**Background**

We make teaching equipment and sell it through specialist dealers. Schools and research groups ask them for a small wheeled companion robot that runs vision and speech software on a desk. It should seem alive by raising, lowering and tilting its face. It need not drive itself, but must roll when pushed. We expect to sell 1,000 a year.

**Goals**

- Change the tilt of the face by at least 30°, in under a second.
- See in stereo, hear, speak, and show its state by a light that is visible from the front and the sides.
- Offer four USB 3.0 Type-A ports and one full-size HDMI port.
- Let a dealer replace the cameras, the speaker and any motor with screwdrivers and hex keys.
- Cost no more than €250 to build.

**Constraints**

- In every pose it stays within 200 mm long, 185 mm wide and 180 mm high, without plugs.
- Mass: 700 g at most.
- Supply: an outside adapter of 12 V and 5 A with a 5.5 × 2.1 mm plug. The most it may draw is 54 W, with every load on.
- The software team has fixed the computing module: 40.5 × 40.5 × 3 mm, 8 W, soldered to a board. Its lid stays below 70 °C in a room at 35 °C.
- The depth software expects camera centres 70 mm apart.
- A wheel withstands a sideways knock of 30 N at its tread.
- One switch, worked with one hand, cuts all power. The robot must not fall over when it does.
- Use is indoors, on dry desks.

## Design

**How to tilt a face without a neck**

The face has to move by 30°, and the obvious answer is a neck. But a neck carries two camera cables, a light lead and a microphone lead through a moving joint, and the wheels would still need mounts. I prefer to join head and body rigidly and tilt the whole body. Two arms reach forward from the shoulders, each with a wheel at its tip, while the tail rests on the table. Arms down, the body rears up; arms up, it sinks flat. No cable crosses a joint.

Driven, balancing wheels would need two more motors and control that never lapses, and would fall when the switch is pressed. The brief doesn't ask for driving, so the wheels run free. That serves the price too.

The arm length settles the geometry. With the tail pad's edge 91 mm behind the shoulder and a wheel of 47 mm diameter, an arm of 45 mm swung down almost square to the belly tilts the body by just under 30°. One of 61 mm gives about 39°. I assume that the wheels carry at most 70% of the weight. My piece-by-piece estimate is 625 g, above the 550 g that I first allowed, so I size for the heavier: 0.7 × 6.13 N / 2 × 0.061 m = 0.13 N m at each shoulder with the arm level. An arm of 70 mm would need 0.15 N m, which is all that a small metal-geared servo is rated for. I take 61 mm.

The servo is a bought bus type of 0.15 N m rated, 0.45 N m stall and 180°/s, with its encoder inside. One arm can't hold the front up by itself: the weight then lies outside the triangle of its wheel and the two tail pads, and the body leans over. So the controller has to move both arms together when the body rears, and keep one-armed gestures for the flat pose.

**Keeping knocks out of the servo**

A 30 N knock at the far side of the tread acts 61 + 23.5 = 84.5 mm from the shoulder, which makes 2.5 N m of bending. Screwed straight to the servo's spline, 4.5 mm at its root, the arm would put some 300 MPa into it and load the servo's own bearings with the whole moment. So each arm gets its own hub of 6061 aluminium in two flanged ball bearings, 10 × 15 × 4 mm, with centres 8.2 mm apart. Each then takes 2,535 / 8.2 = 309 N. Both sit in one milled block, bored in one set-up.

The servo now has to meet an axis that it doesn't set. Rather than dowel it to that axis, I put an acetal Oldham disc between its two-armed horn and a driver tenoned into the hub. The servo may lie 0.3 mm out of place along the axis, but only about 0.1 mm off it: then the disc's dogs meet the rounded ends of the driver's notches. Each sliding fit has 0.1 mm of play, so there is a little lost motion, which the robot's weight takes up. Hub and driver close round both inner rings with 0.1 mm of end play, so thrust in either direction goes into the block.

The blocks stand on a 3 mm cross plate of 5052 aluminium. Two dowels each, one in a reamed hole and one in a slot, bring the two shoulders into line. Plate and servo plates are laser-cut; only holes that locate or hold are machined.

The arm is milled from 6061, 8 mm thick, pocketed 3.5 mm deep on its hidden side. Counting only the 4.5 mm skin between the rounded edges, 14.7 mm wide where the first pocket starts, the knock gives 30 × 71.5 / (14.7 × 4.5² / 6) = 43 MPa. Die casting would suit the shape, but 2,000 arms a year don't pay for a die. At the wheel, two bearings of 4 × 9 × 4 mm sit 6 mm apart on a stainless axle: 30 × 23.5 / 6 = 118 N each, against a static rating of roughly 225 N. The axle, hollow where its screw enters, sees about 134 MPa. Rims are turned; the silicone tyres are compression-moulded and stretch into a groove.

**A housing that opens from below**

At 1,000 a year, moulded PC-ABS pays for its tools, and printed shells would each need finishing by hand. The housing is an upper shell with the head, a shallow lower shell and two flanks, with walls of 1.8 mm. Six screws rise through wells in the belly into brass inserts. The flanks have no screws: seven hooks each catch behind the shells' edges, and closing the shells traps them. The upper shell is the costly tool. Its face and chin need a front slide, and blades from above core the leaning chin.

Four rubber pads, 2 mm thick, carry the body when it lies flat, and keep the speaker's grille and the air inlets off the table. When it rears up, the rear pair holds it.

**The face**

A bar of 5052 aluminium, 3 mm thick, holds both bought cameras 70 mm apart. Over 20 K it lets them drift 70 × 24e-6 × 20 = 0.03 mm; polycarbonate would allow about 0.09 mm. The bar is fixed to the face ring only near its middle.

The ring is smoked, diffusing polycarbonate and stands 4 mm proud of the head. Side-firing LEDs on a board behind it light its skirt, so the light shows from the sides as well. A black-printed glass closes the front. Below, four microphones listen through a foam gasket and small holes in the chin. There are five holes; the middle one has no microphone behind it.

**Heat and supply**

The module lies on the carrier board, under a silicone pad, a 41 mm length of extruded heat sink and a 40 mm fan. Fins and ribs give about 73 cm². At 50 W/m²K, 8 W raises them by 8 / (0.0073 × 50) = 22 K. The fan blows upward into a skirt moulded under the back's two middle rows of vents, which keeps the warm air from spilling into the housing.

Module, light, amplifier and fan take about 14 W. Four USB ports at 0.9 A would take 18 W, and two stalled servos 14 W. With cameras and converter losses that makes 54 W, right at the limit, and devices that take more than 0.9 A would exceed it. So the ports' converter is limited to 4 A ± 10%: 4 × 0.9 = 3.6 A always gets through, and a greedy device may pause all four. As this can let 0.8 × 5 = 4 W more pass, each servo's driver is set to half the stall current, which frees 7 W and leaves 0.225 N m for the 0.13 N m needed. The most that the robot draws is then 54 + 4 − 7 = 51 W, or 4.3 A. The USB ports have a converter of their own, so that a fault there doesn't stop the computer. The rocker switch is sunk in the back above a tail pad: a press square to it runs down through the pad and doesn't tip the robot.

**Putting it together**

Speaker and antennas go into the lower shell first, then the finished shoulder frame, then the carrier. The upper shell lies on its side next to the base while its leads are plugged in; they have slack for this, folded into the head afterwards and held by two clamps on the servos. The light's three wires end in a four-way plug, so it can't go into a servo's socket. Flanks go on, the shells close, and hubs, arms and wheels come last, from outside.

The carrier covers two of the frame's four screws. A servo change therefore means taking off arms, upper shell, flanks and carrier. A short body costs that; whether dealers will take it on is still to be asked.

**Check against the brief**

- Size: met. Length is 180 mm of 200 with the arms level, width 167 mm of 185 over the rims, height about 144 mm fully reared, and 158 mm of 180 if one arm should swing up from there.
- Mass: 625 g estimated against 700 g; to be weighed.
- Tilt: the angle is met, from 0° to about 39° against 30°. The arms turn some 95° for it, 0.53 s of the 1 s allowed at rated speed; the time under load is to be tested.
- Rolling when pushed: not met. Flat, the robot lies on four rubber pads; reared, it still drags the rear pair. Before release the belly needs sprung rollers, front and rear, that keep the pads off the table in every pose but yield to a press on the switch, so that the rubber grips then. Still to be worked out are their springs, which must bear the robot yet give way to a finger, and their room in a shallow belly, from which the rear ones must reach the table at every tilt from 0° to 39°. The model doesn't have these rollers.
- Knock of 30 N: arm, axle and wheel bearings hold by calculation: 43 and 134 MPa against yield points of at least 240 and 190 MPa, and 118 N against 225 N. The shoulder bearings' 309 N is to be confirmed against their rating, and the whole to be tested.
- Stereo base and ports: met, with 70 mm, two double USB 3.0 sockets and one HDMI. Sound and the light's visibility: to be tested.
- Supply: not shown yet. The sum above gives 51 W against 54 W, but its converter losses are assumed; to be measured with both current limits set, and the light dimmed if it comes out too high.
- Module's lid: about 60 °C against 70 °C, with some 3 K for the pad, if air reaches the fins at 35 °C. How much the boards warm it first is to be worked out, and the whole to be tested.
- Switch: met when the body lies flat, as it cuts every rail and the press runs into a pad. Fully reared, a press also pushes the robot forward on its free wheels, so one-handed use is to be tested there, with the sprung rollers fitted: they take the tail's own weight off the rubber, which then needs a friction of at least tan 39° = 0.8 to hold. There is no brake, so the body sinks when power is cut. It stays on wheels and pads if both arms yield alike; if one servo's gears hold longer it leans, and whether it can then fall must be worked out before release.
- Dealer service: screws hold cameras, speaker and servos, but the servo change is long and takes a fresh adhesive cable clamp; to be tried. Glass and antennas are glued and the sockets soldered, so these need more than a screwdriver.
- Cost: not costed; parts, moulds and assembly have yet to be priced against the €250. Free wheels, bought servos, laser-cut plates and arms without a die serve it.

Weak spots remain. There is no overload clutch, so a hard blow from above can harm the servo's gears: their strength must be checked against one, or a clutch added. The arm's end positions are held by the controller, not by stops, which the shoulders still need. The room round the servo's case, 0.15 mm, is more than the coupling takes up sideways, so the servo must find its place before its screws are tightened. A dead short in one USB port can pause all four until it is pulled; to confine it, each port needs a fast current-limiting switch in place of its fuse.

design.py (build123d, millimetres) builds the pieces and their assembly, and ends with product, the parts list, where each made piece names the folder of its shop programs. Its other words: bodies: what moves as one, the first standing still; joins: how the copies of a body hold; joints: a tree, each at 0 in the pose drawn; rolls: how it runs on the floor; cables: drawn only; order: each copy with the way it comes from, and how far; show: about six seconds of the product at work; along: threaded on before the wire is fixed; yearly: how many are made in a year; spec: the ratings, loads, sizes and flows of such a product; drives: what moves each axis. Part 1 of 2:

FILE: design.py
import functools
import math

from build123d import *


def sin(a):
    return math.sin(math.radians(a))


def cos(a):
    return math.cos(math.radians(a))


def tan(a):
    return math.tan(math.radians(a))


SIDES = (-1, 1)
ON_BASE = (Align.CENTER, Align.CENTER, Align.MIN)
UNDER_TOP = (Align.CENTER, Align.CENTER, Align.MAX)

# Housing. x runs from the shoulder axis to the tail; the shells meet at z = 0.
WALL, DRAFT, GAP = 1.8, 1, 0.1
AXIS_Z = 15
FACE_X, FACE_Z, FACE_TILT, FACE_H, FACE_R = -62.5, 13, 23, 64, 13
HEAD_HALF, HEAD_AT, HEAD_TAPER, HEAD_FOOT = 49, 30, 3, 24
HEAD_CROWN = [(-2, 0), (32, 0.3), (66, 3.5)]  # depth behind the face, drop of the crown
CHIN_HALF, CHIN_LEAN, CHIN_FLARE = 49.8, 12, 8
CHIN_RIBS, CHIN_RIB_T, CHIN_CORE_HALF, CHIN_CORE_BACK = (16.5, 26.8), 1.4, 44, -55.8
CHIN_CORNER_CORE = [(-60, 43.5), (-54, 43.5), (-54, 46), (-57.7, 46)]
SEAM_Y, SEAM_NOSE, SEAM_LEAN, SEAM_TOP, SEAM_SLOPE, SEAM_R, SEAM_TAIL = 51.5, -41.5, 26, 42, 7.5, 20, 92.5
CHEEK_RUN, BAND_RISE, SHOULDER_GROWTH, CORNER_RUN = 12, 1.15, 8, 0.7  # for each millimetre inward from the seam
BACK_TOP, BACK_SLOPE, BACK_R, TAIL_X, TAIL_LEAN = 52.5, 10.3, 300, 95.5, 4
FLANK_Y, FLAT_NOSE, FLAT_LEAN, FLAT_TOP, FLAT_R, FLAT_TAIL, FLANK_BACK = 54.5, -33.5, 38, 37, 14, 91, 49.4
BELLY, RIM_LAND, BELLY_NOSE, BELLY_HALF, BELLY_TAIL = 5.5, 0.8, -44, 48, 92.5
BLEND_R, BELLY_R, EDGE_R, REVEAL = 4, 3, 1.5, 0.35
FLOOR = WALL - BELLY
INSIDE_R = WALL / 2  # where the shells' walls and towers meet inside
CHIN_X = FACE_X + FACE_Z * tan(CHIN_LEAN)
SOUND_HOLES, SOUND_D, SOUND_PITCH, SOUND_Z = 5, 1.7, 5.6, 7
VENTS, VENT_X, VENT_PITCH, VENT_W, VENT_L, VENT_ROW = 7, 57, 6, 2, 18.5, 21.5
DUCT_GAP, DUCT_T, DUCT_FOOT = 0.4, 0.9, 32  # a skirt round the fan, under the two middle rows of vents
POCKET_D, POCKET_RUN, POCKET_DEPTH, POCKET_SCOOP, HUB_HOLE = 20, 21.5, 5.5, 3, 13
RECESS = [(30.5, 2.8), (89.3, 2.8), (87.6, 26.3), (37, 30.8)]
RECESS_FLOOR = [(34, 5.8), (86.3, 5.8), (85, 26.3), (39, 30.2)]
RECESS_DEPTH, RECESS_R = 4, 2
PORT_WALL, PORT_GAP = 1.2, 0.3  # thin, so that a plug goes home
USB_X, HDMI_X, PORT_Z, USB_CUT, HDMI_CUT = (58, 75), 43.5, 18.2, (13.8, 15), (7.5, 15)
LOW_LUGS, TOP_LUGS, LUG_W, LUG_T, LUG_H, LOW_LUG_Y, TOP_LUG_Y = (-22, 26, 56, 83), (0, 29, 57), 8, 1.5, 1.7, 50.8, 47.1
GATE_X, GATE_W, GATE_T, GATE_RELIEF = LOW_LUGS[1], 3, 1, 0.7  # a flank is gated at this hook's tip, and the lower shell is relieved under the vestige
BACKING_X, BACKING, BACKING_DROP = (72, 86), (1, 5), 3  # ribs behind the flanks' tails
TOWERS = [(x, s * y, top) for x, y, top in ((-52, 37.5, 16), (17.5, 41, 28), (87, 22, 20)) for s in SIDES]
TOWER_D, WELL_D, TOWER_DECK, TOWER_CUP, BOSS_D = 8.2, 5.3, 2, 1, 6
INSERT_D, INSERT_KNURL, INSERT_L = 3.2, 3.5, 4  # an M2.5 melt-in insert and its hole; the knurl that sinks into the plastic is left off
SWITCH_AT, SWITCH_Z, SWITCH_BEZEL, SWITCH_CUT, SWITCH_WALL, SWITCH_PINS = (84.3, 36.2), 32.6, (10.5, 15), (8.6, 13.5), 1.5, 5  # KCD11 rocker, over a tail pad
FORK_X, FORK_Y, FORK_GAP, FORK_H = (54, 26, -16), 30, 1.9, 4  # they hold the switch's lead under the back
JACK_X, JACK_AXIS, JACK_HOLE = 74, 5, 11  # the right flank passes the grip of a 5.5 x 2.1 plug
SERVICE_X, SERVICE_HOLE, RECOVERY_X, RECOVERY_AXIS, RECOVERY_HOLE = 46, (13, 7), 58, 0.7, 1.5  # and that of a USB Type-C plug, and a pin
INLETS, INLET_X, INLET_PITCH, INLET_L, INLET_Y, FLOOR_RIBS = 8, 53, 5, 20, 14, (27.5, 77.5)
PAD_L, PAD_W, PAD_T, PAD_END, PAD_R, GASKET_WEB = 14, 8, 2, 91, 1.5, 3
PADS = [(x, s * y) for x, y in ((PAD_END - PAD_W / 2, 33.5), (-21, 20)) for s in SIDES]  # the front pair keeps grille and inlets off the table

# Face. x runs across, y up from the chin's edge, z out of the face.
RING_W, RING_H, RING_R, RING_PROUD, RING_EDGE, SEAT = 93, 60.5, 11.5, 4, 3.3, 1.5
GLASS_W, GLASS_H, GLASS_R, GLASS_T, GLASS_HOLE = 86.5, 54, 8.3, 1, 10
STEREO_BASE, EYE_Y, SURROUND_D, SURROUND_T, SURROUND_BORE = 70, 38, 16, 0.6, 7.8
SPIGOT_D, SPIGOT_L, LENS_D = 9.4, 2.6, 7
EYES = [(s * STEREO_BASE / 2, EYE_Y) for s in SIDES]
FACE_SCREWS = [(s * x, y) for s in SIDES for x, y in ((18, 21), (14, 48))]
FACE_BOSS_D, FACE_HOLE = 7.4, 2.9
PILOT_D, RING_PILOT_D = 1.75, 1.87  # for ST2.2 screws, in PC-ABS and in the ring's polycarbonate
BAR_SCREWS, BAR_PINS = [(s * 20, EYE_Y) for s in SIDES], [(s * 10, EYE_Y) for s in SIDES]
BAR_L, BAR_END, BAR_W, BAR_WAIST, BAR_T, BAR_Z, BAR_BOSS_D, BAR_PIN_D = 85, 16, 20, 11, 3, -3, 4.6, 2.4
CAMERA_W, CAMERA_HOLES, HOLDER_D, HOLDER_H, DUST_D, DUST_T = 14, 15, 9.8, 5.75, 13, 2
LED_W, LED_H, LED_R, THIN_BOARD, LEAD_Y = 88, 55.5, 9, 1, 19
MIC_L, MIC_H, MIC_T, MIC_FOAM, MIC_GAP, MIC_FOAM_L, MIC_FOAM_H, MIC_FOOT, MIC_PORT, MIC_LEAD_Y = 52, 12, 1.6, 4, 2.9, 30, 8, 0.1, 7.7, 18.5
MIC_FOAM_HOLE = 3
MIC_X = CHIN_X + WALL + MIC_GAP

# Shoulder, leg and wheel. z is the distance from the robot's middle plane.
PITCH = 23
LEG_L, LEG_T, LEG_Z, LEG_TOP_R, LEG_TIP_R, LEG_EDGE = 61, 8, 55.5, 12.5, 7, 4
LEG_POCKETS, LEG_POCKET_DEPTH, LEG_RIM = [(13, 32, 3.8), (34.5, 42.5, 1.6), (44.5, 53.5, 1.6)], 3.5, 3.4  # from, to, corner radius
BOLT_CIRCLE, BOLT_SINK, CENTRE_SINK, TIP_SINK = 13, (4.2, 2.4), (5.5, 3), (7, 2.5)
SINK_EDGE = 0.3
HUB_D, HUB_Z, NECK_D, HUB_PILOT, PILOT_L = 17.5, 50, 11.4, 8, 1.5
BIG_BEARING, BIG_FLANGE, SMALL_BEARING = (10, 15, 4), (16.5, 0.8), (4, 9, 4)  # F6700 and 684: bore, outside, width
SEAT_PRESS, PLUG_PRESS = 0.01, 0.04  # on the diameter of a bearing's seat (N7) and the width of a plug
SPLINE_D, SPLINE_ROOT, SPLINE_TEETH, SPLINE_TOP = 4.95, 4.5, 25, 29.5  # 25-tooth micro servo spline
SERVO_L, SERVO_W, SERVO_H, SERVO_END, SERVO_TOP, EAR_Z, EAR_L, EAR_T, EAR_PITCH = 23.2, 12, 25, 6, 26, 20.5, 32, 1.5, 28
BLOCK_IN, BLOCK_FLOOR, BLOCK_OUT, BLOCK_W, BLOCK_FOOT, BLOCK_ROOM = 23.5, 35.1, 45.7, 24, 11, 19
BLOCK_SCREW_X, BLOCK_SCREW_Y, FOOT_THREAD, DOWEL_D, DOWEL_L, DOWEL_Y, DOWEL_DRILLED = 9, 41, 6, 2, 6, 29, 5
DOWEL_HOLE, DOWEL_SLOT = DOWEL_D + 0.02, 2.8  # in the cross plate each block's front dowel has a hole and its rear one a slot
MOUNT_SCREWS = [(8, s * 9) for s in SIDES]
# The hub and its driver close round both bearings, whose flanges lie on the block: no thrust reaches the servo
BEARINGS_IN, BEARINGS_OUT, HUB_PLAY = BLOCK_FLOOR - BIG_FLANGE[1], BLOCK_OUT + BIG_FLANGE[1], 0.1
HUB_END = BEARINGS_IN - HUB_PLAY
TENON_W, TENON_L, NOSE_D, NOSE_END = 5, 2, 4.8, 40.5
HORN_L, HORN_W, HORN_T, HORN_D, HORN_Z, HORN_TOP = 17, 4.5, 2.3, 7.5, 26.6, 30.3
DISC_D, DISC_T, DISC_HOLE, DISC_FLOAT, JAW_T, DOG_W, DOG_R, DOG_H, DRIVER_T = 18, 2.4, 8.3, 0.3, 2.5, 4, 4.6, 2.1, 2
SLOT_PLAY = 0.1  # of the horn in the disc's jaws, its dogs in the driver's notches and the driver's tenon in the hub
DISC_Z = HORN_Z + HORN_T + DISC_FLOAT
DRIVER_Z = DISC_Z + DISC_T + DISC_FLOAT
SERVO_MID = SERVO_L / 2 - SERVO_END
EAR_HOLES = [(SERVO_MID + s * EAR_PITCH / 2, 0) for s in SIDES]
PLATE_T, PLATE_L, PLATE_EARS, PLATE_SLOT = 3, 90, (39, 50), (14, 26)
PLATE_Z = AXIS_Z - BLOCK_FOOT - PLATE_T
PLATE_SCREWS = [(a * 15.5, b * 20) for a in SIDES for b in SIDES]
BLOCK_SCREWS = [(a * BLOCK_SCREW_X, b * BLOCK_SCREW_Y) for b in SIDES for a in SIDES]
DOWELS = [(a * BLOCK_SCREW_X, b * DOWEL_Y) for b in SIDES for a in SIDES]
DOWEL_HOLES, DOWEL_SLOTS = DOWELS[::2], DOWELS[1::2]
WHEEL_Z, TYRE_R, TYRE_W, TYRE_CROWN, TYRE_EDGE = 73.5, 23.5, 16, 0.7, 2
RIM_R, RIDGE_R, RIDGE_W, RIDGE_Z, CAP_D, CAP_Z = 20.3, 16, 0.6, 10, 23.4, 8.3
BACK_Z, BACK_HUB_R, BACK_HUB_Z = -8.7, 6.5, -9.5
GROOVE_R, GROOVE_W, CAP_T, MOUTH_D, HOLLOW_D, HOLLOW_TOP, LIP_D = 18.5, 11, 1.5, 21, 32, 5.5, 8
TYRE_GRIP = 0.4  # the tyre is moulded this much under the rim's radius
SPACER_D, SPACER_L, AXLE_SEAT, AXLE_HEAD, AXLE_KEY = 5.4, 2, 3.5, 2.5, 2
SEAT_Z = LEG_Z + LEG_T + SPACER_L - WHEEL_Z
HOLLOW_Z = SEAT_Z + 2 * SMALL_BEARING[2] + SPACER_L
END_PLAY = 0.04  # the axle seats in the leg and leaves the bearings this much
AXLE_L = 2 * SMALL_BEARING[2] + 2 * SPACER_L + AXLE_SEAT + END_PLAY

# Carrier board and what stands on it, in the housing's axes.
BOARD_X, BOARD_HALF, BOARD_T, BOARD_TOP, TOWER_ROOM = (13.5, 91.5), 46.5, 1.6, 10, 5.3
WING_X, WING_Y = (38, 86), (-48, 52)  # the board reaches out to the flanks under the sockets
BOARD_Z = BOARD_TOP - BOARD_T
BOARD_SCREWS = [(x, s * y) for x, y in ((28, 42), (87.5, 36)) for s in SIDES]
MODULE_X, MODULE_W, MODULE_T, GAP_PAD, GAP_PAD_W, SQUEEZE = 56, 40.5, 3, 2, 36, 0.5
SINK_L, SINK_W, SINK_FOOT, SINK_BASE, SINK_H, FINS, FIN_T, RIB_T = 41, 52, 4.5, 2.5, 17, 7, 1.2, 4.6
SINK_GAP = MODULE_T + GAP_PAD - SQUEEZE
SINK_SCREWS = [(a * (SINK_W - SINK_FOOT) / 2, b * y) for a, y in zip(SIDES, (17.5, 12)) for b in SIDES]
FAN_W, FAN_T, FAN_HOLES, FAN_THREAD = 40, 7, 32, 6.5  # 4007 fan: it draws air through the fins and blows it out of the back
FAN_SCREWS = [(s * FAN_HOLES / 2, s * FAN_HOLES / 2) for s in SIDES]
USB_SHELL, USB_MOUTH, USB_STACK, USB_DEPTH = (13.1, 14.3), (12.5, 5.1), 8.5, 17.5  # USB Type-A, stacked
HDMI_SHELL, HDMI_MOUTH, HDMI_BODY, HDMI_DEPTH = (5.6, 15), (4.55, 14), 7.5, 23.1  # HDMI Type A, upright
SERVICE_SHELL, SERVICE_MOUTH, SERVICE_DEPTH = (8.94, 3.26), (8.34, 2.56), 7.35  # USB Type-C
PORT_Y = RECESS_DEPTH + PORT_WALL + PORT_GAP - FLANK_Y
# The holes for the sockets' legs and pegs, as x, y, and size along x and y
ANCHORS = [*[(x + s * 6.57, PORT_Y + v, 2.3, 2.3) for x in USB_X for s in SIDES for v in (9.44, 15.12)],
           *[(HDMI_X + s * 3.25, PORT_Y + v, 0.9, 2.7) for s, row in zip(SIDES, ((9.65, 18.65), (12.25, 21.75))) for v in row],
           *[(HDMI_X + u, PORT_Y + v, 1.7, 1.7) for u, v in ((1.5, 8.5), (-2, 21.75))],
           *[(JACK_X + u, WING_Y[1] - v, *size) for u, v, *size in ((0, 12, 3, 1), (0, 6, 2.3, 1), (0, 3, 1.6, 1.6), (-4.5, 5, 1, 2.5), (4.5, 5, 1, 2.5))],
           *[(SERVICE_X + s * 4.32, WING_Y[1] - v, 0.6, length) for s in SIDES for v, length in ((2.6, 1.4), (6.78, 1.7))]]
PH_X = 17.5  # JST PH: speaker, fan, switch; servos; light, with a spare way so that it fits no servo's socket; microphones
PH_AT = {2: [(PH_X, -18.5), (87, 4), (PH_X, 16.5)], 3: [(PH_X, -28.5), (PH_X, 28.5)], 4: [(PH_X, 7)], 5: [(PH_X, -7)]}
FLAT_AT, COAX_AT = [(25.5, -13.5), (25.5, 7.5)], [(35, 26.5), (40.5, 32)]  # 15-way flat cable sockets; U.FL sockets
CLAMP, CLAMP_WALL, CLAMP_Y = (8, 15, 6.5), 1, 8.6
CLAMP_Z = AXIS_Z + SERVO_L - SERVO_END
SPEAKER_X, SPEAKER, SPEAKER_EARS, SPEAKER_Z, SPEAKER_FOAM, GRILLE = -33, (22, 34, 7), 43, 0.7, 1.5, (4, 3.8, 10)
SPEAKER_EAR_T = 2
ANTENNA_X, ANTENNA_Y, ANTENNA = -28, 33, (22, 10, 0.3)

FACE = Plane((FACE_X, 0, FACE_Z), x_dir=(0, -1, 0), z_dir=(-cos(FACE_TILT), 0, sin(FACE_TILT)))
REAR = Plane((TAIL_X, 0, 0), x_dir=(0, 1, 0), z_dir=(cos(TAIL_LEAN), 0, sin(TAIL_LEAN)))
CHIN = Plane((MIC_X, 0, MIC_FOOT), x_dir=(cos(CHIN_LEAN), 0, sin(CHIN_LEAN)), z_dir=(-sin(CHIN_LEAN), 0, cos(CHIN_LEAN)))
SHOULDER_HEIGHT = PAD_END * sin(PITCH) + (AXIS_Z + BELLY + PAD_T) * cos(PITCH)
LEG_ANGLE = math.degrees(math.asin((SHOULDER_HEIGHT - TYRE_R) / LEG_L))
SHOULDER_X = LEG_L * cos(LEG_ANGLE)


def across(y):
    """The upright plane at y, facing the left flank."""
    return Plane.XZ.offset(-y)


def side_outline(y, nose, lean, top, radius, tail, low):
    """The flank's figure: a slanted nose, a round shoulder and a top that falls to the tail."""
    x = (nose + top * tan(lean)) / (1 + tan(SEAM_SLOPE) * tan(lean))
    rear = (tail - top * tan(TAIL_LEAN)) / (1 - tan(SEAM_SLOPE) * tan(TAIL_LEAN))
    with BuildSketch(across(y)) as outline:
        Polygon((nose + low * tan(lean), low), (tail - low * tan(TAIL_LEAN), low), (rear, top - rear * tan(SEAM_SLOPE)), (x, top - x * tan(SEAM_SLOPE)), align=None)
        fillet(outline.vertices().sort_by(Axis.Y)[-1], radius)
    return outline.sketch


def seam_outline(y, inset, low, tail_inset=0):
    return side_outline(y, SEAM_NOSE + inset, SEAM_LEAN, SEAM_TOP - inset, SEAM_R - inset, SEAM_TAIL - inset - tail_inset, low)


def head_outline(depth, drop, t):
    def half(height):
        off = FACE.from_local_coords((0, height, -depth)) - FACE.from_local_coords((0, HEAD_AT, 0))
        return HEAD_HALF - t - off.X * tan(HEAD_TAPER) - off.Z * tan(DRAFT)

    top = FACE_H - drop - t
    with BuildSketch(FACE.offset(-depth)) as outline:
        Polygon((-half(HEAD_FOOT), HEAD_FOOT), (half(HEAD_FOOT), HEAD_FOOT), (half(top), top), (-half(top), top), align=None)
        fillet(outline.vertices().group_by(Axis.Y)[-1], FACE_R - t)
    return outline.sketch


def jaw_plan(z, t):
    """The foot of the chin and its corners, t inside the outer surface, drawn at z."""
    long = FACE_R * sin(FACE_TILT + CHIN_LEAN) / cos(CHIN_LEAN)
    with BuildSketch(Plane.XY.offset(z)) as plan:
        with BuildLine():
            corner = EllipticalCenterArc((CHIN_X + long, CHIN_HALF - FACE_R), long - t, FACE_R - t, start_angle=90 + CHIN_FLARE, arc_size=90 - CHIN_FLARE)
            far = corner @ 0 + (200, 200 * tan(CHIN_FLARE) * FACE_R / long)
            Line(corner @ 1, ((corner @ 1).X, 0))
            Polyline(corner @ 0, far, (far.X, 0))
            mirror(about=Plane.XZ)
        make_face()
    return plan.sketch


def jaw(t):
    """The chin and its corners: outside they hang from the face's edge, inside they stand along the draw."""
    centre = CHIN_HALF - FACE_R
    with BuildPart() as part:
        if t:
            loft([jaw_plan(z, t + z * tan(DRAFT)) for z in (-5, 85)], ruled=True)
        else:
            end = (centre + FACE_R * cos(CHIN_FLARE), FACE_R * (1 - sin(CHIN_FLARE)))
            with BuildSketch(FACE):
                with BuildLine():
                    Line((0, 0), (centre, 0))
                    RadiusArc((centre, 0), end, -FACE_R)
                    Polyline(end, (end[0] + 400 * tan(CHIN_FLARE), 400), (0, 400))
                    mirror(about=Plane.YZ)
                make_face()
            extrude(amount=500, dir=-CHIN.z_dir, both=True)
    return part.part


@functools.cache
def skin(t=0.0):
    """Head, shoulders and back as one solid, t inside the outer surface."""
    shoulders = [side_outline(side * (SEAM_Y - t - k), SEAM_NOSE - k * CHEEK_RUN / cos(SEAM_LEAN), SEAM_LEAN, SEAM_TOP + k * BAND_RISE - 0.35 * t,
                              SEAM_R + k * SHOULDER_GROWTH, SEAM_TAIL + k * CORNER_RUN - 0.5 * t, -30) for side, k in ((-1, -0.5), (-1, 9), (1, 9), (1, -0.5))]
    with BuildPart() as part:
        loft(shoulders, ruled=True)
        with Locations(Plane((0, 0, BACK_TOP), x_dir=(0, 1, 0), z_dir=(cos(BACK_SLOPE), 0, -sin(BACK_SLOPE)))):
            with Locations((0, -BACK_R)):
                Cylinder(BACK_R - t, 400, mode=Mode.INTERSECT)
        add(jaw(t), mode=Mode.INTERSECT)
        loft([head_outline(depth, drop, t) for depth, drop in HEAD_CROWN])
        split(bisect_by=FACE.offset(-t - SEAT if t else 0), keep=Keep.BOTTOM)
        split(bisect_by=REAR.offset(-t), keep=Keep.BOTTOM)
        split(bisect_by=Plane.XY.offset(-t), keep=Keep.TOP)
        if not t:
            back = part.faces().filter_by(GeomType.CYLINDER).sort_by(SortBy.AREA)[-1]
            fillet(back.edges().sort_by(SortBy.LENGTH)[-2:], BLEND_R)
            tail = part.faces().sort_by(Axis.X)[-1].edges().sort_by(Axis.Y)
            fillet([tail[0], tail[-1]], BLEND_R)
            fillet(part.faces().sort_by(Axis.X)[-1].edges().sort_by(Axis.Z)[-1], EDGE_R)
    return part.part


def backing_ribs():
    """They hang behind the top edges of the flanks' tails, and take a thumb's push."""
    with BuildPart() as part:
        for side in SIDES:
            for x in BACKING_X:
                seam, edge = SEAM_TOP - x * tan(SEAM_SLOPE), FLANK_BACK - 1.5 * GAP
                with BuildPart(mode=Mode.ADD):
                    add(rib(x, side * (edge - BACKING[1] / 2), seam - BACKING_DROP, BACKING, 12))
                    split(bisect_by=Plane((x, side * edge, seam - 1), z_dir=(0, side * cos(30), -sin(30))), keep=Keep.BOTTOM)
    return part.part


def flank_notches():
    with BuildPart() as part:
        for side in SIDES:
            extrude(seam_outline(side * (TOP_LUG_Y - 1), 0, -5), 40, dir=(0, side, 0))
        add(backing_ribs(), mode=Mode.SUBTRACT)
    return part.part


def face_pocket(centre, size, radius, depth):
    """A pocket in the face whose lower wall lies along the front slide's draw."""
    ends = []
    for z in (-depth, 0.5):
        sag = (z + depth) * tan(FACE_TILT + DRAFT)
        with BuildSketch(FACE.offset(z)) as end:
            with Locations((centre[0], centre[1] - sag / 2)):
                RectangleRounded(size[0] + (z + depth) * 2 * tan(DRAFT), size[1] + sag, radius)
        ends.append(end.sketch)
    with BuildPart() as part:
        loft(ends, ruled=True)
    return part.part


def ring_seat():
    return face_pocket((0, FACE_H / 2), (RING_W + 3 * GAP, RING_H + 3 * GAP), RING_R + GAP, SEAT)


def front_cores():
    """What is cored from the front: the openings for the camera bar and the light lead, the holes for the face's screws, and the sound holes."""
    through = SEAT + WALL + 0.3
    with BuildPart() as part:
        add(face_pocket((0, EYE_Y), (BAR_L - BAR_END, BAR_WAIST + 1.2), 3, through))
        for side in SIDES:
            add(face_pocket((side * (BAR_L - BAR_END - 1) / 2, EYE_Y + 0.1), (BAR_END + 2.5, BAR_W + 1), 3, through))
        add(face_pocket((0, LEAD_Y + 2), (24, 24), 3, through))
        for spot in FACE_SCREWS:
            add(face_pocket(spot, (FACE_HOLE, FACE_HOLE), 1.2, through))
        with Locations(Plane((CHIN_X + WALL, 0, SOUND_Z), x_dir=(0, 1, 0), z_dir=(-1, 0, 0))):
            with GridLocations(SOUND_PITCH, 0, SOUND_HOLES, 1):
                Cone(SOUND_D / 2 - 0.04, SOUND_D / 2 + 0.04, 6, align=ON_BASE)
    return part.part


def chin_cores():
    """Blades that come down through windows behind the light ring and core the leaning chin to an even wall; ribs stand between them."""
    ribs = sorted(side * y for side in SIDES for y in CHIN_RIBS)
    edges = [-CHIN_CORE_HALF, *[y + side * CHIN_RIB_T / 2 for y in ribs for side in SIDES], CHIN_CORE_HALF]
    with BuildPart() as part:
        for a, b in zip(edges[::2], edges[1::2]):
            add(rib(CHIN_CORE_BACK - 15, (a + b) / 2, 0, (30, b - a), 100))
        with BuildSketch():
            Polygon(*CHIN_CORNER_CORE, align=None)
            mirror(about=Plane.XZ)
        extrude(amount=100, dir=(0, 0, 1), taper=-0.55)
        extrude(jaw_plan(0, WALL - GAP), 110, dir=CHIN.z_dir, mode=Mode.INTERSECT)
    return part.part


def switch_seat():
    """A level seat sunk in the back, and the cut-out in its floor."""
    with BuildPart() as part:
        add(rib(*SWITCH_AT, SWITCH_Z, [side + 0.8 for side in SWITCH_BEZEL], 10, DRAFT))
        add(rib(*SWITCH_AT, SWITCH_Z - SWITCH_WALL, SWITCH_CUT, 2 * SWITCH_WALL))
    return part.part


def post(x, y, foot, d, length, taper=0.55):
    """A drafted round post, d across at foot, that widens over length (negative: downward)."""
    wide = d / 2 + abs(length) * tan(taper)
    with BuildPart() as part:
        with Locations((x, y, min(foot, foot + length))):
            Cone(*((d / 2, wide) if length > 0 else (wide, d / 2)), abs(length), align=ON_BASE)
    return part.part


def rib(x, y, foot, size, length, taper=0.55):
    """A drafted block, of that size at foot, that widens over length (negative: downward)."""
    with BuildPart() as part:
        with BuildSketch(Plane.XY.offset(foot)):
            with Locations((x, y)):
                Rectangle(*size)
        extrude(amount=length, taper=-taper)
    return part.part


def insert_hole(x, y, mouth, way):
    depth = INSERT_L + 0.8
    return post(x, y, mouth + way * depth, INSERT_D - 2 * depth * tan(0.55), -way * depth)


def ceiling(x, y):
    """The height of the back's inner face."""
    return BACK_TOP - x * tan(BACK_SLOPE) - y * y / (2 * BACK_R) - WALL


def boss_depth(x, y):
    """How high the core pin of a housing boss reaches: just short of the wall above it."""
    if x < 0:
        return FACE_Z + ((x - INSERT_D / 2 - FACE_X) * cos(FACE_TILT) - SEAT - WALL) / sin(FACE_TILT)
    return ceiling(x, y) - 0.6


def upper_fittings():
    """Bosses, the fan's duct, the switch's well, ribs, forks for the lead and the flanks' hooks, and the microphone board's guides, which hang inside the upper shell."""
    with BuildPart() as part:
        for x, y, top in TOWERS:
            add(post(x, y, top, BOSS_D, 32))
            add(post(x, y, boss_depth(x, y), INSERT_D - 0.5, top + INSERT_L - boss_depth(x, y)), mode=Mode.SUBTRACT)
            add(insert_hole(x, y, top, 1), mode=Mode.SUBTRACT)
        with BuildPart(mode=Mode.ADD):
            throat = FAN_W + 2 * DUCT_GAP
            add(rib(MODULE_X, 0, DUCT_FOOT, (throat + 2 * DUCT_T,) * 2, 16))
            add(rib(MODULE_X, 0, DUCT_FOOT, (throat, throat), 16, -0.55), mode=Mode.SUBTRACT)
        well = [side + 0.8 + 2 * SWITCH_WALL for side in SWITCH_BEZEL]
        add(rib(SWITCH_AT[0] + 2, SWITCH_AT[1], SWITCH_Z - SWITCH_WALL, (well[0] + 4, well[1]), 10))
        add(backing_ribs())
        for x in FORK_X:
            for side in SIDES:
                add(rib(x, FORK_Y + side * (FORK_GAP + 2) / 2, ceiling(x, FORK_Y) - FORK_H, (1, 2), 18))
        with BuildPart(mode=Mode.ADD):
            for side in SIDES:
                add(rib(MIC_X - 1, side * (MIC_L / 2 - 0.2), 0.6, (7.6, 3), 34))
            with Locations(CHIN):
                add(rib(MIC_T - 5, 0, MIC_H + 3 * GAP, (10, MIC_L + 3 * GAP), -MIC_H - 1), mode=Mode.SUBTRACT)
        for side in SIDES:
            add(rib(MIC_X - 2, side * CHIN_RIBS[0], MIC_FOOT + MIC_H + 3 * GAP, (5, 1), 16))
            for x in [lug + s * (LUG_W / 2 - 1.5) for lug in TOP_LUGS for s in SIDES]:
                seam, y = SEAM_TOP + GAP - x * tan(SEAM_SLOPE), side * (TOP_LUG_Y - LUG_T / 2)
                with BuildPart(mode=Mode.ADD):
                    add(rib(x, y, seam, (1, 7.5), 12))
                    add(rib(x, y, seam + LUG_H, (2, LUG_T + 2 * GAP), -LUG_H - 1, taper=10), mode=Mode.SUBTRACT)
    return part.part


@functools.cache
def make_upper_shell():
    with BuildPart() as room:
        add(skin(WALL))
        face, tail = room.faces().filter_by(GeomType.PLANE).sort_by(Axis.Z)[-1], room.faces().sort_by(Axis.X)[-1]
        fillet(face.edges().filter_by_position(Axis.Z, FACE_Z + HEAD_FOOT, FACE_Z + FACE_H) + tail.edges().sort_by(Axis.Z)[1:], INSIDE_R)
        add(rib(CHIN_CORE_BACK, 0, HEAD_FOOT - 2, (1.6, 2 * CHIN_CORE_HALF - 1), -10))  # a land on the windows' upper edge
        add(upper_fittings(), mode=Mode.SUBTRACT)
    with BuildPart() as shell:
        add(skin())
        add(room.part, mode=Mode.SUBTRACT)
        add(flank_notches(), mode=Mode.SUBTRACT)
        add(ring_seat(), mode=Mode.SUBTRACT)
        add(front_cores(), mode=Mode.SUBTRACT)
        add(chin_cores(), mode=Mode.SUBTRACT)
        add(switch_seat(), mode=Mode.SUBTRACT)
        with BuildSketch(Plane.XY.offset(BACK_TOP)):
            with Locations((VENT_X, 0)), GridLocations(VENT_PITCH, VENT_ROW, VENTS, 4):
                SlotOverall(VENT_L, VENT_W, rotation=90)
        extrude(amount=-22, mode=Mode.SUBTRACT)
    return shell.part


def tray_outline(z, nose, side, tail, spread):
    """The lower shell in plan, drawn in from the rim by nose, side and tail; spread lengthens the front corner."""
    long, wide = FACE_R * sin(FACE_TILT + CHIN_LEAN) / cos(CHIN_LEAN) + spread, FACE_R + 0.4
    centre = (CHIN_X + nose + long, CHIN_HALF - FACE_R - side)
    back = nose + spread
    with BuildSketch(Plane.XY.offset(z)) as plan:
        with BuildLine():
            corner = EllipticalCenterArc(centre, long, wide, start_angle=90, arc_size=90)
            Line(corner @ 1, (CHIN_X + nose, 0))
            Polyline(corner @ 0, (SEAM_NOSE + back, SEAM_Y - side), (FLAT_NOSE + back, FLANK_Y - side), (FLAT_TAIL - tail, FLANK_Y - side),
                     (SEAM_TAIL - tail, SEAM_Y - side), (TAIL_X - tail, SEAM_Y - side - (TAIL_X - SEAM_TAIL) / CORNER_RUN), (TAIL_X - tail, 0))
            mirror(about=Plane.XZ)
        make_face()
        fillet(plan.vertices().group_by(Axis.X)[-1].filter_by(lambda v: abs(v.Y) > 1), BLEND_R)
    return plan.sketch


@functools.cache
def tray(t=0.0):
    """The lower shell's body, t inside the outer surface."""
    belly = tray_outline(t - BELLY, BELLY_NOSE - CHIN_X + 0.2 * t, FLANK_Y - BELLY_HALF + 0.3 * t, TAIL_X - BELLY_TAIL + 0.6 * t, 2)
    with BuildPart() as part:
        if t:
            loft([belly, tray_outline(0.2, 2.2 * t + 0.3, 1.1 * t, t, 0)], ruled=True)
        else:
            loft([belly, tray_outline(-RIM_LAND, 0.03, 0.03, 0.03, 0), tray_outline(0, 0, 0, 0, 0)], ruled=True)
            fillet(part.faces().sort_by(Axis.Z)[0].edges(), BELLY_R)
    return part.part


def belly_cores():
    """What is cored from below: the screw wells, the air inlets and the speaker's grille."""
    with BuildPart() as part:
        for x, y, top in TOWERS:
            add(post(x, y, top - TOWER_DECK, WELL_D, TOWER_DECK - top - BELLY - 1))
        with BuildSketch(Plane.XY.offset(-BELLY - 1)):
            with Locations((INLET_X, 0)), GridLocations(INLET_PITCH, 2 * INLET_Y, INLETS, 2):
                SlotOverall(INLET_L, VENT_W, rotation=90)
            with Locations((SPEAKER_X, 0)), GridLocations(GRILLE[1], GRILLE[2] + 3, GRILLE[0], 2):
                SlotOverall(GRILLE[2], WALL, rotation=90)
        extrude(amount=WALL + 1)
    return part.part


def tower_roots(shell):
    """The edges on which the towers stand in the lower shell."""
    def at_root(p):
        return FLOOR - GAP < p.Z < GAP and any(abs(math.dist((p.X, p.Y), (x, y)) - TOWER_D / 2) < 0.4 for x, y, _ in TOWERS)

    return shell.edges().filter_by(lambda edge: all(at_root(edge @ t) for t in (0, 0.3, 0.5, 1)))


@functools.cache
def make_lower_shell():
    seat = SPEAKER_Z - SPEAKER_FOAM + 0.55
    with BuildPart() as standing:
        for x, y, top in TOWERS:
            add(post(x, y, top + TOWER_CUP, TOWER_D, FLOOR - 0.5 - top - TOWER_CUP))
        with BuildPart(mode=Mode.PRIVATE) as outside:
            Box(4 * TAIL_X, 4 * FLANK_Y, BELLY + 1, align=UNDER_TOP)
            add(tray(WALL / 2), mode=Mode.SUBTRACT)
        add(outside.part, mode=Mode.SUBTRACT)
        for spots, top in ((BOARD_SCREWS, BOARD_Z), (PLATE_SCREWS, PLATE_Z)):
            for x, y in spots:
                add(post(x, y, top, BOSS_D, FLOOR - 0.5 - top))
        for side in SIDES:
            add(post(SPEAKER_X, side * SPEAKER_EARS / 2, SPEAKER_Z, BAR_BOSS_D, FLOOR - 0.5 - SPEAKER_Z))
        add(rib(SPEAKER_X, 0, seat, (SPEAKER[0] - 2, SPEAKER[1] - 2), FLOOR - 0.2 - seat))
        add(rib(SPEAKER_X, 0, FLOOR, (SPEAKER[0] - 5, SPEAKER[1] - 5), seat + 1 - FLOOR), mode=Mode.SUBTRACT)
    with BuildPart() as room:
        add(tray(WALL))
        for side in SIDES:
            for x in LOW_LUGS:
                add(rib(x, side * (LOW_LUG_Y + 1), 0, (LUG_W + 3, 7.6), -BELLY), mode=Mode.SUBTRACT)
            add(rib(MIC_X, side * CHIN_RIBS[0], 0, (5, 1.1), -BELLY), mode=Mode.SUBTRACT)
        for x in FLOOR_RIBS:
            add(rib(x, 0, FLOOR + 3, (1.1, 2 * FLANK_Y), -4), mode=Mode.SUBTRACT)
    with BuildPart() as shell:
        add(tray())
        add(room.part, mode=Mode.SUBTRACT)
        add(standing.part)
        fillet(tower_roots(shell), INSIDE_R)
        add(belly_cores(), mode=Mode.SUBTRACT)
        for x, y, top in TOWERS:
            with Locations((x, y, top)):
                Cone(BOSS_D / 2 + GAP, BOSS_D / 2 + 4 * GAP, TOWER_CUP, align=ON_BASE, mode=Mode.SUBTRACT)
                Cylinder(1.45, TOWER_DECK, align=UNDER_TOP, mode=Mode.SUBTRACT)
        for spots, top in ((BOARD_SCREWS, BOARD_Z), (PLATE_SCREWS, PLATE_Z)):
            for x, y in spots:
                add(insert_hole(x, y, top, -1), mode=Mode.SUBTRACT)
        for x, y in BOARD_SCREWS:
            add(post(x, y, FLOOR, INSERT_D - 0.4, BOARD_Z - INSERT_L - FLOOR), mode=Mode.SUBTRACT)
        for side in SIDES:
            add(post(SPEAKER_X, side * SPEAKER_EARS / 2, FLOOR - 0.7, PILOT_D - 0.1, SPEAKER_Z - FLOOR + 0.7), mode=Mode.SUBTRACT)
        with Locations(*[(x, side * (LOW_LUG_Y - LUG_T / 2), 0) for x in LOW_LUGS for side in SIDES]):
            Box(LUG_W + 0.6, LUG_T + 0.3, LUG_H + 0.3, align=UNDER_TOP, mode=Mode.SUBTRACT)
        with Locations(*[(GATE_X, side * (LOW_LUG_Y - LUG_T + GATE_T / 2), 0) for side in SIDES]):
            Box(GATE_W + 1, GATE_T + 0.3, LUG_H + GATE_RELIEF, align=UNDER_TOP, mode=Mode.SUBTRACT)
    return shell.part


def flank_room(t):
    """The hollow of the left flank, t behind its outer surface."""
    with BuildPart() as part:
        loft([side_outline(t - FLANK_Y, FLAT_NOSE + 0.2 * t, FLAT_LEAN, FLAT_TOP - 0.2 * t, FLAT_R, FLAT_TAIL - 0.8 * t, -4),
              seam_outline(0.1 - FLANK_BACK, 0.25 * t, -4, 0.5 * t)], ruled=True)
    return part.part


def flank_dents(t, ports):
    """The shoulder's pocket and the sockets' recess, grown by t."""
    with BuildPart() as part:
        ends = []
        for y, scoop, wide in ((FLANK_Y + 0.5, 0, 0.3), (FLANK_Y - POCKET_DEPTH - t, POCKET_SCOOP, 0)):
            with BuildSketch(across(-y), mode=Mode.PRIVATE) as end:
                with Locations(((POCKET_RUN - scoop) / 2, AXIS_Z)):
                    SlotCenterToCenter(POCKET_RUN - scoop, POCKET_D + 2 * t + 2 * wide)
            ends.append(end.sketch)
        loft(ends, ruled=True)
        if ports:
            ends = []
            for y, corners in ((FLANK_Y + 0.01, RECESS), (FLANK_Y - RECESS_DEPTH - t * PORT_WALL / WALL, RECESS_FLOOR)):
                with BuildSketch(across(-y), mode=Mode.PRIVATE) as end:
                    Polygon(*corners, align=None)
                    fillet(end.vertices(), RECESS_R)
                    if t:
                        offset(amount=t * (0.75 if corners is RECESS_FLOOR else 1.2))
                ends.append(end.sketch)
            loft(ends, ruled=True)
    return part.part


def flank_holes(ports):
    with BuildPart() as part:
        with Locations(across(POCKET_DEPTH - FLANK_Y)), Locations((0, AXIS_Z, 1)):
            Cylinder(HUB_HOLE / 2, WALL + 1, align=UNDER_TOP)
        if ports:
            with BuildSketch(across(RECESS_DEPTH - FLANK_Y - 0.5)):
                with Locations(*[(x, PORT_Z) for x in USB_X]):
                    RectangleRounded(*USB_CUT, 0.6)
                with Locations((HDMI_X, PORT_Z)):
                    RectangleRounded(*HDMI_CUT, 0.6)
            extrude(amount=-WALL - 0.5)
        else:
            with BuildSketch(across(-FLANK_Y)):
                with Locations((JACK_X, BOARD_TOP + JACK_AXIS)):
                    Circle(JACK_HOLE / 2)
                with Locations((SERVICE_X, BOARD_TOP + SERVICE_SHELL[1] / 2)):
                    RectangleRounded(*SERVICE_HOLE, 2)
                with Locations((RECOVERY_X, BOARD_TOP + RECOVERY_AXIS)):
                    Circle(RECOVERY_HOLE / 2)
            extrude(amount=-WALL)
    return part.part


def lug_planes():
    """For each of the flank's hooks: a plane on the hook's outer face, at the flank's edge, with y pointing off the flank."""
    low = [Plane((x, -LOW_LUG_Y, 0), x_dir=(-1, 0, 0), z_dir=(0, -1, 0)) for x in LOW_LUGS]
    top = [Plane((x, -TOP_LUG_Y, SEAM_TOP - GAP - x * tan(SEAM_SLOPE)), x_dir=(cos(SEAM_SLOPE), 0, -sin(SEAM_SLOPE)), z_dir=(0, -1, 0)) for x in TOP_LUGS]
    return low + top


@functools.cache
def flank(ports):
    with BuildPart() as body:
        loft([side_outline(-FLANK_Y, FLAT_NOSE + GAP, FLAT_LEAN, FLAT_TOP, FLAT_R, FLAT_TAIL, 0), seam_outline(-SEAM_Y, REVEAL, 0), seam_outline(-FLANK_BACK, GAP, 0)], ruled=True)
    with BuildPart() as backing:
        add(flank_dents(WALL, ports))
        extrude(seam_outline(-FLANK_Y, 2, 0.6), 12, dir=(0, 1, 0), mode=Mode.INTERSECT)
    with BuildPart() as room:
        add(flank_room(WALL))
        add(backing.part, mode=Mode.SUBTRACT)
    with BuildPart() as part:
        add(backing.part)
        split(bisect_by=across(-SEAM_Y), keep=Keep.BOTTOM)
        add(body.part)
        add(room.part, mode=Mode.SUBTRACT)
        for plane in lug_planes():
            reach = (FLANK_Y - 1.2 if plane.origin.Z == 0 else SEAM_Y - 0.6) + plane.origin.Y
            with BuildSketch(Plane(plane.origin, x_dir=plane.y_dir, z_dir=plane.x_dir)):
                Polygon((LUG_H, 0), (0, 0), (-reach * tan(DRAFT), reach), (-WALL, reach), (0.1 - WALL, -LUG_T), (LUG_H, -LUG_T), align=None)
            extrude(amount=LUG_W / 2, both=True)
        add(flank_dents(0, ports), mode=Mode.SUBTRACT)
        add(flank_holes(ports), mode=Mode.SUBTRACT)
    return part.part


def make_left_flank():
    return flank(True)


def make_right_flank():
    with BuildPart() as part:
        add(mirror(flank(False), Plane.XZ, mode=Mode.PRIVATE))
    return part.part


def lens_holes():
    with BuildPart() as part:
        with Locations(*[(x, y, RING_PROUD - GLASS_T - WALL) for x, y in EYES]):
            Cylinder(SPIGOT_D / 2 + 0.05, WALL + 1, align=ON_BASE)
    return part.part


def make_light_ring():
    under = RING_PROUD - GLASS_T - WALL
    with BuildPart() as part:
        with BuildSketch(Plane.XY.offset(-SEAT)):
            with Locations((0, FACE_H / 2)):
                RectangleRounded(RING_W, RING_H, RING_R)
        extrude(amount=SEAT + RING_PROUD, taper=DRAFT)
        fillet(part.faces().sort_by(Axis.Z)[-1].edges(), RING_EDGE)
        with BuildSketch(Plane.XY.offset(-SEAT)):
            with Locations((0, FACE_H / 2)):
                RectangleRounded(RING_W - 2 * WALL, RING_H - 2 * WALL, RING_R - WALL)
        extrude(amount=SEAT + under, taper=DRAFT, mode=Mode.SUBTRACT)
        with BuildSketch(Plane.XY.offset(RING_PROUD - GLASS_T)):
            with Locations((0, FACE_H / 2)):
                RectangleRounded(GLASS_W + 0.6, GLASS_H + 0.6, GLASS_R + 0.3)
        extrude(amount=GLASS_T + 1, mode=Mode.SUBTRACT)
        for x, y in FACE_SCREWS:
            add(post(x, y, THIN_BOARD - SEAT, FACE_BOSS_D - 0.2, 2, DRAFT))
            add(post(x, y, -SEAT, BOSS_D, THIN_BOARD))
            add(insert_hole(x, y, -SEAT, 1), mode=Mode.SUBTRACT)
        for x, y in BAR_SCREWS:
            add(post(x, y, BAR_Z, BAR_BOSS_D, under - BAR_Z + 0.2))
        for x, y in BAR_PINS:
            add(post(x, y, BAR_Z - BAR_T + 0.5, BAR_PIN_D - 0.1, under - BAR_Z + BAR_T))
        with Locations(*[(x, y, BAR_Z) for x, y in BAR_SCREWS]):
            Cylinder(RING_PILOT_D / 2, under - BAR_Z + 1.3, align=ON_BASE, mode=Mode.SUBTRACT)
        add(lens_holes(), mode=Mode.SUBTRACT)
    return part.part


def make_glass():
    with BuildPart() as part:
        with BuildSketch():
            with Locations((0, FACE_H / 2)):
                RectangleRounded(GLASS_W, GLASS_H, GLASS_R)
            with Locations(*EYES):
                Circle(GLASS_HOLE / 2, mode=Mode.SUBTRACT)
        extrude(amount=GLASS_T)
    return part.part


def turned(profile):
    """A solid of revolution about z from (radius, z) corners."""
    with BuildPart() as part:
        with BuildSketch(Plane.XZ):
            with BuildLine():
                Polyline(*profile, close=True)
            make_face()
        revolve(axis=Axis.Z)
    return part.part


def tapped_hole(d, pitch, thread):
    """A blind tapped hole down from z = 0; the drill goes 1.5 deeper than the tap."""
    core = (d - pitch) / 2
    return turned([(0, 0), (d / 2, 0), (d / 2, -thread), (core, -thread), (core, -thread - 1.1), (0, -thread - 1.5)])


SURROUND_OUTSIDE = [(SURROUND_D / 2 - 0.3, SURROUND_T + 0.3), (SURROUND_D / 2, SURROUND_T), (SURROUND_D / 2, 0), (SPIGOT_D / 2, 0), (SPIGOT_D / 2, 0.3 - SPIGOT_L), (SPIGOT_D / 2 - 0.3, -SPIGOT_L)]
SURROUND_INSIDE = [(SURROUND_D / 2 - 0.7, SURROUND_T + 0.3), (SURROUND_D / 2 - 1, SURROUND_T), (SURROUND_BORE / 2 + 0.3, SURROUND_T), (SURROUND_BORE / 2, SURROUND_T - 0.3), (SURROUND_BORE / 2, -SPIGOT_L)]


def make_lens_surround():
    return turned(SURROUND_OUTSIDE + SURROUND_INSIDE[::-1])


def make_dust_ring():
    with BuildPart() as part:
        Cylinder(DUST_D / 2, DUST_T, align=ON_BASE)
        Hole(LENS_D / 2)
    return part.part


def make_camera():
    front = RING_PROUD - BAR_Z + BAR_T
    with BuildPart() as part:
        with BuildSketch():
            RectangleRounded(CAMERA_W, BAR_W, 2.5)
            with GridLocations(0, CAMERA_HOLES, 1, 2):
                Circle(1.1, mode=Mode.SUBTRACT)
        extrude(amount=-1)
        Cylinder(HOLDER_D / 2, HOLDER_H, align=ON_BASE)
        Cylinder(LENS_D / 2, front, align=ON_BASE)
        with Locations((0, 0, front - 0.6)):
            Cone(1.9, 2.7, 0.6, align=ON_BASE, mode=Mode.SUBTRACT)
        with Locations((0, 0, front - 3.1)):
            Sphere(3)
        with Locations((0, 0, -1)):
            Box(12, 5, 2, align=UNDER_TOP)
    return part.part


CAMERA_SCREWS = [(x, y + s * CAMERA_HOLES / 2) for x, y in EYES for s in SIDES]


def bar_outline():
    with BuildSketch() as plan:
        with Locations((0, EYE_Y)):
            Rectangle(BAR_L - BAR_END, BAR_WAIST)
            with GridLocations(BAR_L - BAR_END, 0, 2, 1):
                Rectangle(BAR_END, BAR_W)
        fillet(plan.vertices(), 2)
        with Locations(*EYES):
            Circle(HOLDER_D / 2 + 0.1, mode=Mode.SUBTRACT)
    return plan.sketch


def make_camera_bar():
    with BuildPart() as part:
        extrude(bar_outline(), BAR_T)
        with Locations(*BAR_SCREWS, *BAR_PINS):
            Hole(1.25)
        with Locations(*CAMERA_SCREWS):
            Hole(1)
    return part.part


def light_board_outline():
    with BuildSketch() as plan:
        with Locations((0, FACE_H / 2)):
            RectangleRounded(LED_W, LED_H, LED_R)
        with Locations(*[(x + math.copysign(6, x), y) for x, y in EYES]):
            SlotCenterToCenter(12, DUST_D + 1, mode=Mode.SUBTRACT)
        with Locations(*BAR_SCREWS):
            Circle(BAR_BOSS_D / 2 + 0.3, mode=Mode.SUBTRACT)
        with Locations(*FACE_SCREWS):
            Circle(BOSS_D / 2 + 0.15, mode=Mode.SUBTRACT)
    return plan.sketch


def make_light_board():
    with BuildPart() as part:
        extrude(light_board_outline(), THIN_BOARD)
        with Locations(*BAR_PINS):
            Hole(1.3)
    return part.part


SOUND_AT = [(k - (SOUND_HOLES - 1) / 2) * SOUND_PITCH for k in range(SOUND_HOLES)]
MIC_PORTS = [(x, MIC_PORT) for x in SOUND_AT if x]


def mic_board_outline():
    with BuildSketch() as plan:
        with Locations((0, MIC_H / 2)):
            RectangleRounded(MIC_L, MIC_H, 1)
    return plan.sketch


def make_microphone_board():
    with BuildPart() as part:
        extrude(mic_board_outline(), MIC_T)
        with Locations(*MIC_PORTS):
            Hole(0.25)
    return part.part


def make_microphone_gasket():
    with BuildPart() as part:
        with BuildSketch():
            RectangleRounded(MIC_FOAM_L, MIC_FOAM_H, 1)
            with Locations(*[(x, 0) for x in SOUND_AT]):
                Circle(MIC_FOAM_HOLE / 2, mode=Mode.SUBTRACT)
        extrude(amount=MIC_FOAM)
    return part.part

def carrier_outline():
    with BuildSketch() as plan:
        with Locations((sum(BOARD_X) / 2, 0)):
            Rectangle(BOARD_X[1] - BOARD_X[0], 2 * BOARD_HALF)
        with Locations((sum(WING_X) / 2, sum(WING_Y) / 2)):
            Rectangle(WING_X[1] - WING_X[0], WING_Y[1] - WING_Y[0])
        with Locations(*[(x - TOWER_ROOM, y + math.copysign(TOWER_ROOM, y)) for x, y, _ in TOWERS[2:4]]):
            Rectangle(4 * TOWER_ROOM, 4 * TOWER_ROOM, mode=Mode.SUBTRACT)
        with Locations(*[(x + TOWER_ROOM, y) for x, y, _ in TOWERS[4:]]):
            Rectangle(4 * TOWER_ROOM, 2 * TOWER_ROOM, mode=Mode.SUBTRACT)
        fillet(plan.vertices(), 0.7)
    return plan.sketch


def make_carrier_board():
    with BuildPart() as part:
        extrude(carrier_outline(), BOARD_T)
        with Locations(*BOARD_SCREWS, *[(MODULE_X + x, y) for x, y in SINK_SCREWS]):
            Hole(1.35)
        with BuildSketch():
            for x, y, width, length in ANCHORS:
                with Locations((x, y)):
                    if width == length:
                        Circle(width / 2)
                    else:
                        SlotOverall(max(width, length), min(width, length), rotation=90 * (length > width))
        extrude(amount=BOARD_T, mode=Mode.SUBTRACT)
    return part.part


def make_module():
    with BuildPart() as part:
        Box(MODULE_W, MODULE_W, 1, align=ON_BASE)
        Box(MODULE_W - 2.5, MODULE_W - 2.5, MODULE_T, align=ON_BASE)
    return part.part


def pad(length, width, thickness, web=0):
    with BuildPart() as part:
        with BuildSketch():
            RectangleRounded(length, width, PAD_R)
            if web:
                RectangleRounded(length - 2 * web, width - 2 * web, PAD_R, mode=Mode.SUBTRACT)
        extrude(amount=thickness)
    return part.part


def make_gap_pad():
    return pad(GAP_PAD_W, GAP_PAD_W, GAP_PAD)


def make_tail_pad():
    return pad(PAD_W, PAD_L, PAD_T)


def make_speaker_gasket():
    return pad(SPEAKER[0], SPEAKER[1], SPEAKER_FOAM, GASKET_WEB)


def make_antenna():
    return pad(*ANTENNA)


def sink_section():
    """The extrusion's section in x and z: a base on two feet, two ribs for the fan's screws, and the fins between these."""
    with BuildSketch() as section:
        with Locations((0, SINK_GAP + SINK_BASE / 2)):
            Rectangle(SINK_W, SINK_BASE)
        with Locations((0, SINK_GAP / 2)), GridLocations(SINK_W - SINK_FOOT, 0, 2, 1):
            Rectangle(SINK_FOOT, SINK_GAP)
        with Locations((0, (SINK_GAP + SINK_H) / 2)):
            with GridLocations((FAN_HOLES - RIB_T + FIN_T) / (FINS + 1), 0, FINS, 1):
                Rectangle(FIN_T, SINK_H - SINK_GAP)
            with GridLocations(FAN_HOLES, 0, 2, 1):
                Rectangle(RIB_T, SINK_H - SINK_GAP)
        fillet(section.vertices(), 0.4)
    return section.sketch


def make_heat_sink():
    with BuildPart() as part:
        with BuildSketch(Plane.XZ):
            add(sink_section())
        extrude(amount=SINK_L / 2, both=True)
        with Locations(*SINK_SCREWS):
            Cylinder(1.25, SINK_GAP + SINK_BASE, align=ON_BASE, mode=Mode.SUBTRACT)
        with Locations(*[(x, y, SINK_H) for x, y in FAN_SCREWS]):
            add(tapped_hole(2.5, 0.45, FAN_THREAD), mode=Mode.SUBTRACT)
    return part.part


def make_fan():
    with BuildPart() as part:
        with BuildSketch():
            RectangleRounded(FAN_W, FAN_W, 3)
            Circle(FAN_W / 2 - 1, mode=Mode.SUBTRACT)
            with GridLocations(FAN_HOLES, FAN_HOLES, 2, 2):
                Circle(1.4, mode=Mode.SUBTRACT)
        extrude(amount=FAN_T)
        with Locations((0, 0, FAN_T)):
            Cylinder(9, FAN_T - 0.5, align=UNDER_TOP)
            with PolarLocations(14, 4):
                Box(11, 1.5, 0.8, align=UNDER_TOP)
        with Locations((0, 0, 3.2)), PolarLocations(13, 9):
            Box(10, 6.5, 0.5, rotation=(35, 0, 0))
    return part.part


def usb_insulator():
    with BuildPart() as part:
        for side in SIDES:
            with Locations((0, side * USB_STACK / 2 + 1.15, -0.4)):
                Box(11.1, 1.8, 9, align=UNDER_TOP)
        with Locations((0, 0, -9.4)):
            Box(USB_MOUTH[0], USB_STACK + USB_MOUTH[1], USB_DEPTH - 9.7, align=UNDER_TOP)
    return part.part


def make_usb_shell():
    with BuildPart() as part:
        with BuildSketch():
            RectangleRounded(*USB_SHELL, 0.5)
        extrude(amount=-USB_DEPTH)
        with GridLocations(0, USB_STACK, 1, 2):
            Box(*USB_MOUTH, 9.4, align=UNDER_TOP, mode=Mode.SUBTRACT)
        with Locations(*[(a * 3, b * USB_STACK / 2 - USB_MOUTH[1] / 2, -2.5) for a in SIDES for b in SIDES]):
            Box(1.4, 0.8, 3.5)  # the springs that hold a plug
        add(usb_insulator(), mode=Mode.SUBTRACT)
        with Locations((0, BOARD_TOP - PORT_Z, -2.5)):
            Box(USB_SHELL[0] - 1, PORT_Z - BOARD_TOP - USB_SHELL[1] / 2, USB_DEPTH - 2.5, align=(Align.CENTER, Align.MIN, Align.MAX))
    return part.part


def make_hdmi_socket():
    with BuildPart() as part:
        with BuildSketch() as shell:
            Rectangle(*HDMI_SHELL)
            chamfer(shell.vertices().group_by(Axis.X)[0], 1.6)
        extrude(amount=-HDMI_DEPTH)
        with BuildSketch() as mouth:
            Rectangle(*HDMI_MOUTH)
            chamfer(mouth.vertices().group_by(Axis.X)[0], 1.3)
            Rectangle(1.3, 11, mode=Mode.SUBTRACT)
        extrude(amount=-7, mode=Mode.SUBTRACT)
        with Locations((0, BOARD_TOP - PORT_Z, -7.5)):
            Box(HDMI_BODY, PORT_Z - BOARD_TOP + HDMI_SHELL[1] / 2, HDMI_DEPTH - 7.5, align=(Align.CENTER, Align.MIN, Align.MAX))
    return part.part


def make_service_socket():
    with BuildPart() as part:
        with BuildSketch():
            RectangleRounded(*SERVICE_SHELL, 1.3)
        extrude(amount=-SERVICE_DEPTH)
        with BuildSketch():
            RectangleRounded(*SERVICE_MOUTH, 1.1)
            Rectangle(6.7, 0.7, mode=Mode.SUBTRACT)
        extrude(amount=-6.2, mode=Mode.SUBTRACT)
    return part.part


def make_coax_socket():  # U.FL
    with BuildPart() as part:
        Box(2.6, 2.6, 0.35, align=ON_BASE)
        Cylinder(1, 1.25, align=ON_BASE)
    return part.part


def make_coax_plug():  # U.FL
    with BuildPart() as part:
        with Locations((0, 0, 0.35)):
            Cylinder(1.5, 2, align=ON_BASE)
            Cylinder(1 - PLUG_PRESS / 2, 1, align=ON_BASE, mode=Mode.SUBTRACT)
        with Locations((-2.5, 0, 1.75)):
            Box(3, 1.2, 1.1)
    return part.part


def make_cable_clamp():
    with BuildPart() as part:
        Box(*CLAMP, align=ON_BASE)
        with Locations((0, 0, CLAMP[2] / 2)):
            Box(CLAMP[0], CLAMP[1] - 2 * CLAMP_WALL, CLAMP[2] - 2 * CLAMP_WALL, mode=Mode.SUBTRACT)
        with Locations((0, 0, CLAMP[2])):
            Box(CLAMP[0], 0.6, CLAMP_WALL, align=UNDER_TOP, mode=Mode.SUBTRACT)
    return part.part


def jst_size(ways):
    """Length, width and height of a JST PH socket."""
    return 2 * ways + 1.9, 4.5, 6


def make_socket(ways):
    length, width, height = jst_size(ways)
    with BuildPart() as part:
        Box(width, length, height, align=ON_BASE)
        with Locations((0, 0, 1.5)):
            Box(width - 1.2, length - 1.2, height, align=ON_BASE, mode=Mode.SUBTRACT)
        with Locations((-width / 2, 0, 2.5)):
            Box(2, 1.2, height, align=ON_BASE, mode=Mode.SUBTRACT)
    return part.part


def make_plug(ways):
    length, width, height = jst_size(ways)
    with BuildPart() as part:
        with Locations((0, 0, 1.5)):
            Box(width - 1.2 + PLUG_PRESS, length - 1.2 + PLUG_PRESS, height - 1.5, align=ON_BASE)
        with Locations((0, 0, height)):
            Box(width, length, 1.5, align=ON_BASE)
        with Locations((0.4 - width / 2, 0, 3)):
            Box(0.8, 1, height - 3, align=ON_BASE)
    return part.part


def make_flat_socket():
    with BuildPart() as part:
        Box(3.6, 20, 5, align=ON_BASE)
        with Locations((0, 0, 2)):
            Box(0.6, 16.2, 3, align=ON_BASE, mode=Mode.SUBTRACT)
    return part.part


def make_speaker():
    with BuildPart() as part:
        with BuildSketch():
            RectangleRounded(SPEAKER[0], SPEAKER[1], 2)
        extrude(amount=SPEAKER[2])
        with BuildSketch():
            SlotCenterToCenter(SPEAKER_EARS, 6, rotation=90)
            with GridLocations(0, SPEAKER_EARS, 1, 2):
                Circle(1.25, mode=Mode.SUBTRACT)
        extrude(amount=SPEAKER_EAR_T)
        with BuildSketch():
            SlotOverall(SPEAKER[1] - 7, SPEAKER[0] - 7, rotation=90)
        extrude(amount=1, mode=Mode.SUBTRACT)
    return part.part


def spline_corners():
    return [(r * cos(a), r * sin(a)) for k in range(SPLINE_TEETH) for r, a in ((SPLINE_D / 2, 360 * k / SPLINE_TEETH), (SPLINE_ROOT / 2, 360 * (k + 0.5) / SPLINE_TEETH))]


def make_servo_case():
    with BuildPart() as part:
        with BuildSketch(Plane.XY.offset(SERVO_TOP)):
            with Locations((SERVO_MID, 0)):
                RectangleRounded(SERVO_L, SERVO_W, 1.6)
        extrude(amount=-SERVO_H)
        with BuildSketch(Plane.XY.offset(EAR_Z)):
            with Locations((SERVO_MID, 0)):
                RectangleRounded(EAR_L, SERVO_W, 1.6)
            with Locations(*EAR_HOLES):
                Circle(1.1, mode=Mode.SUBTRACT)
        extrude(amount=-EAR_T)
        with Locations((0, 0, SERVO_TOP)):
            Hole(3.03, 6)
    return part.part
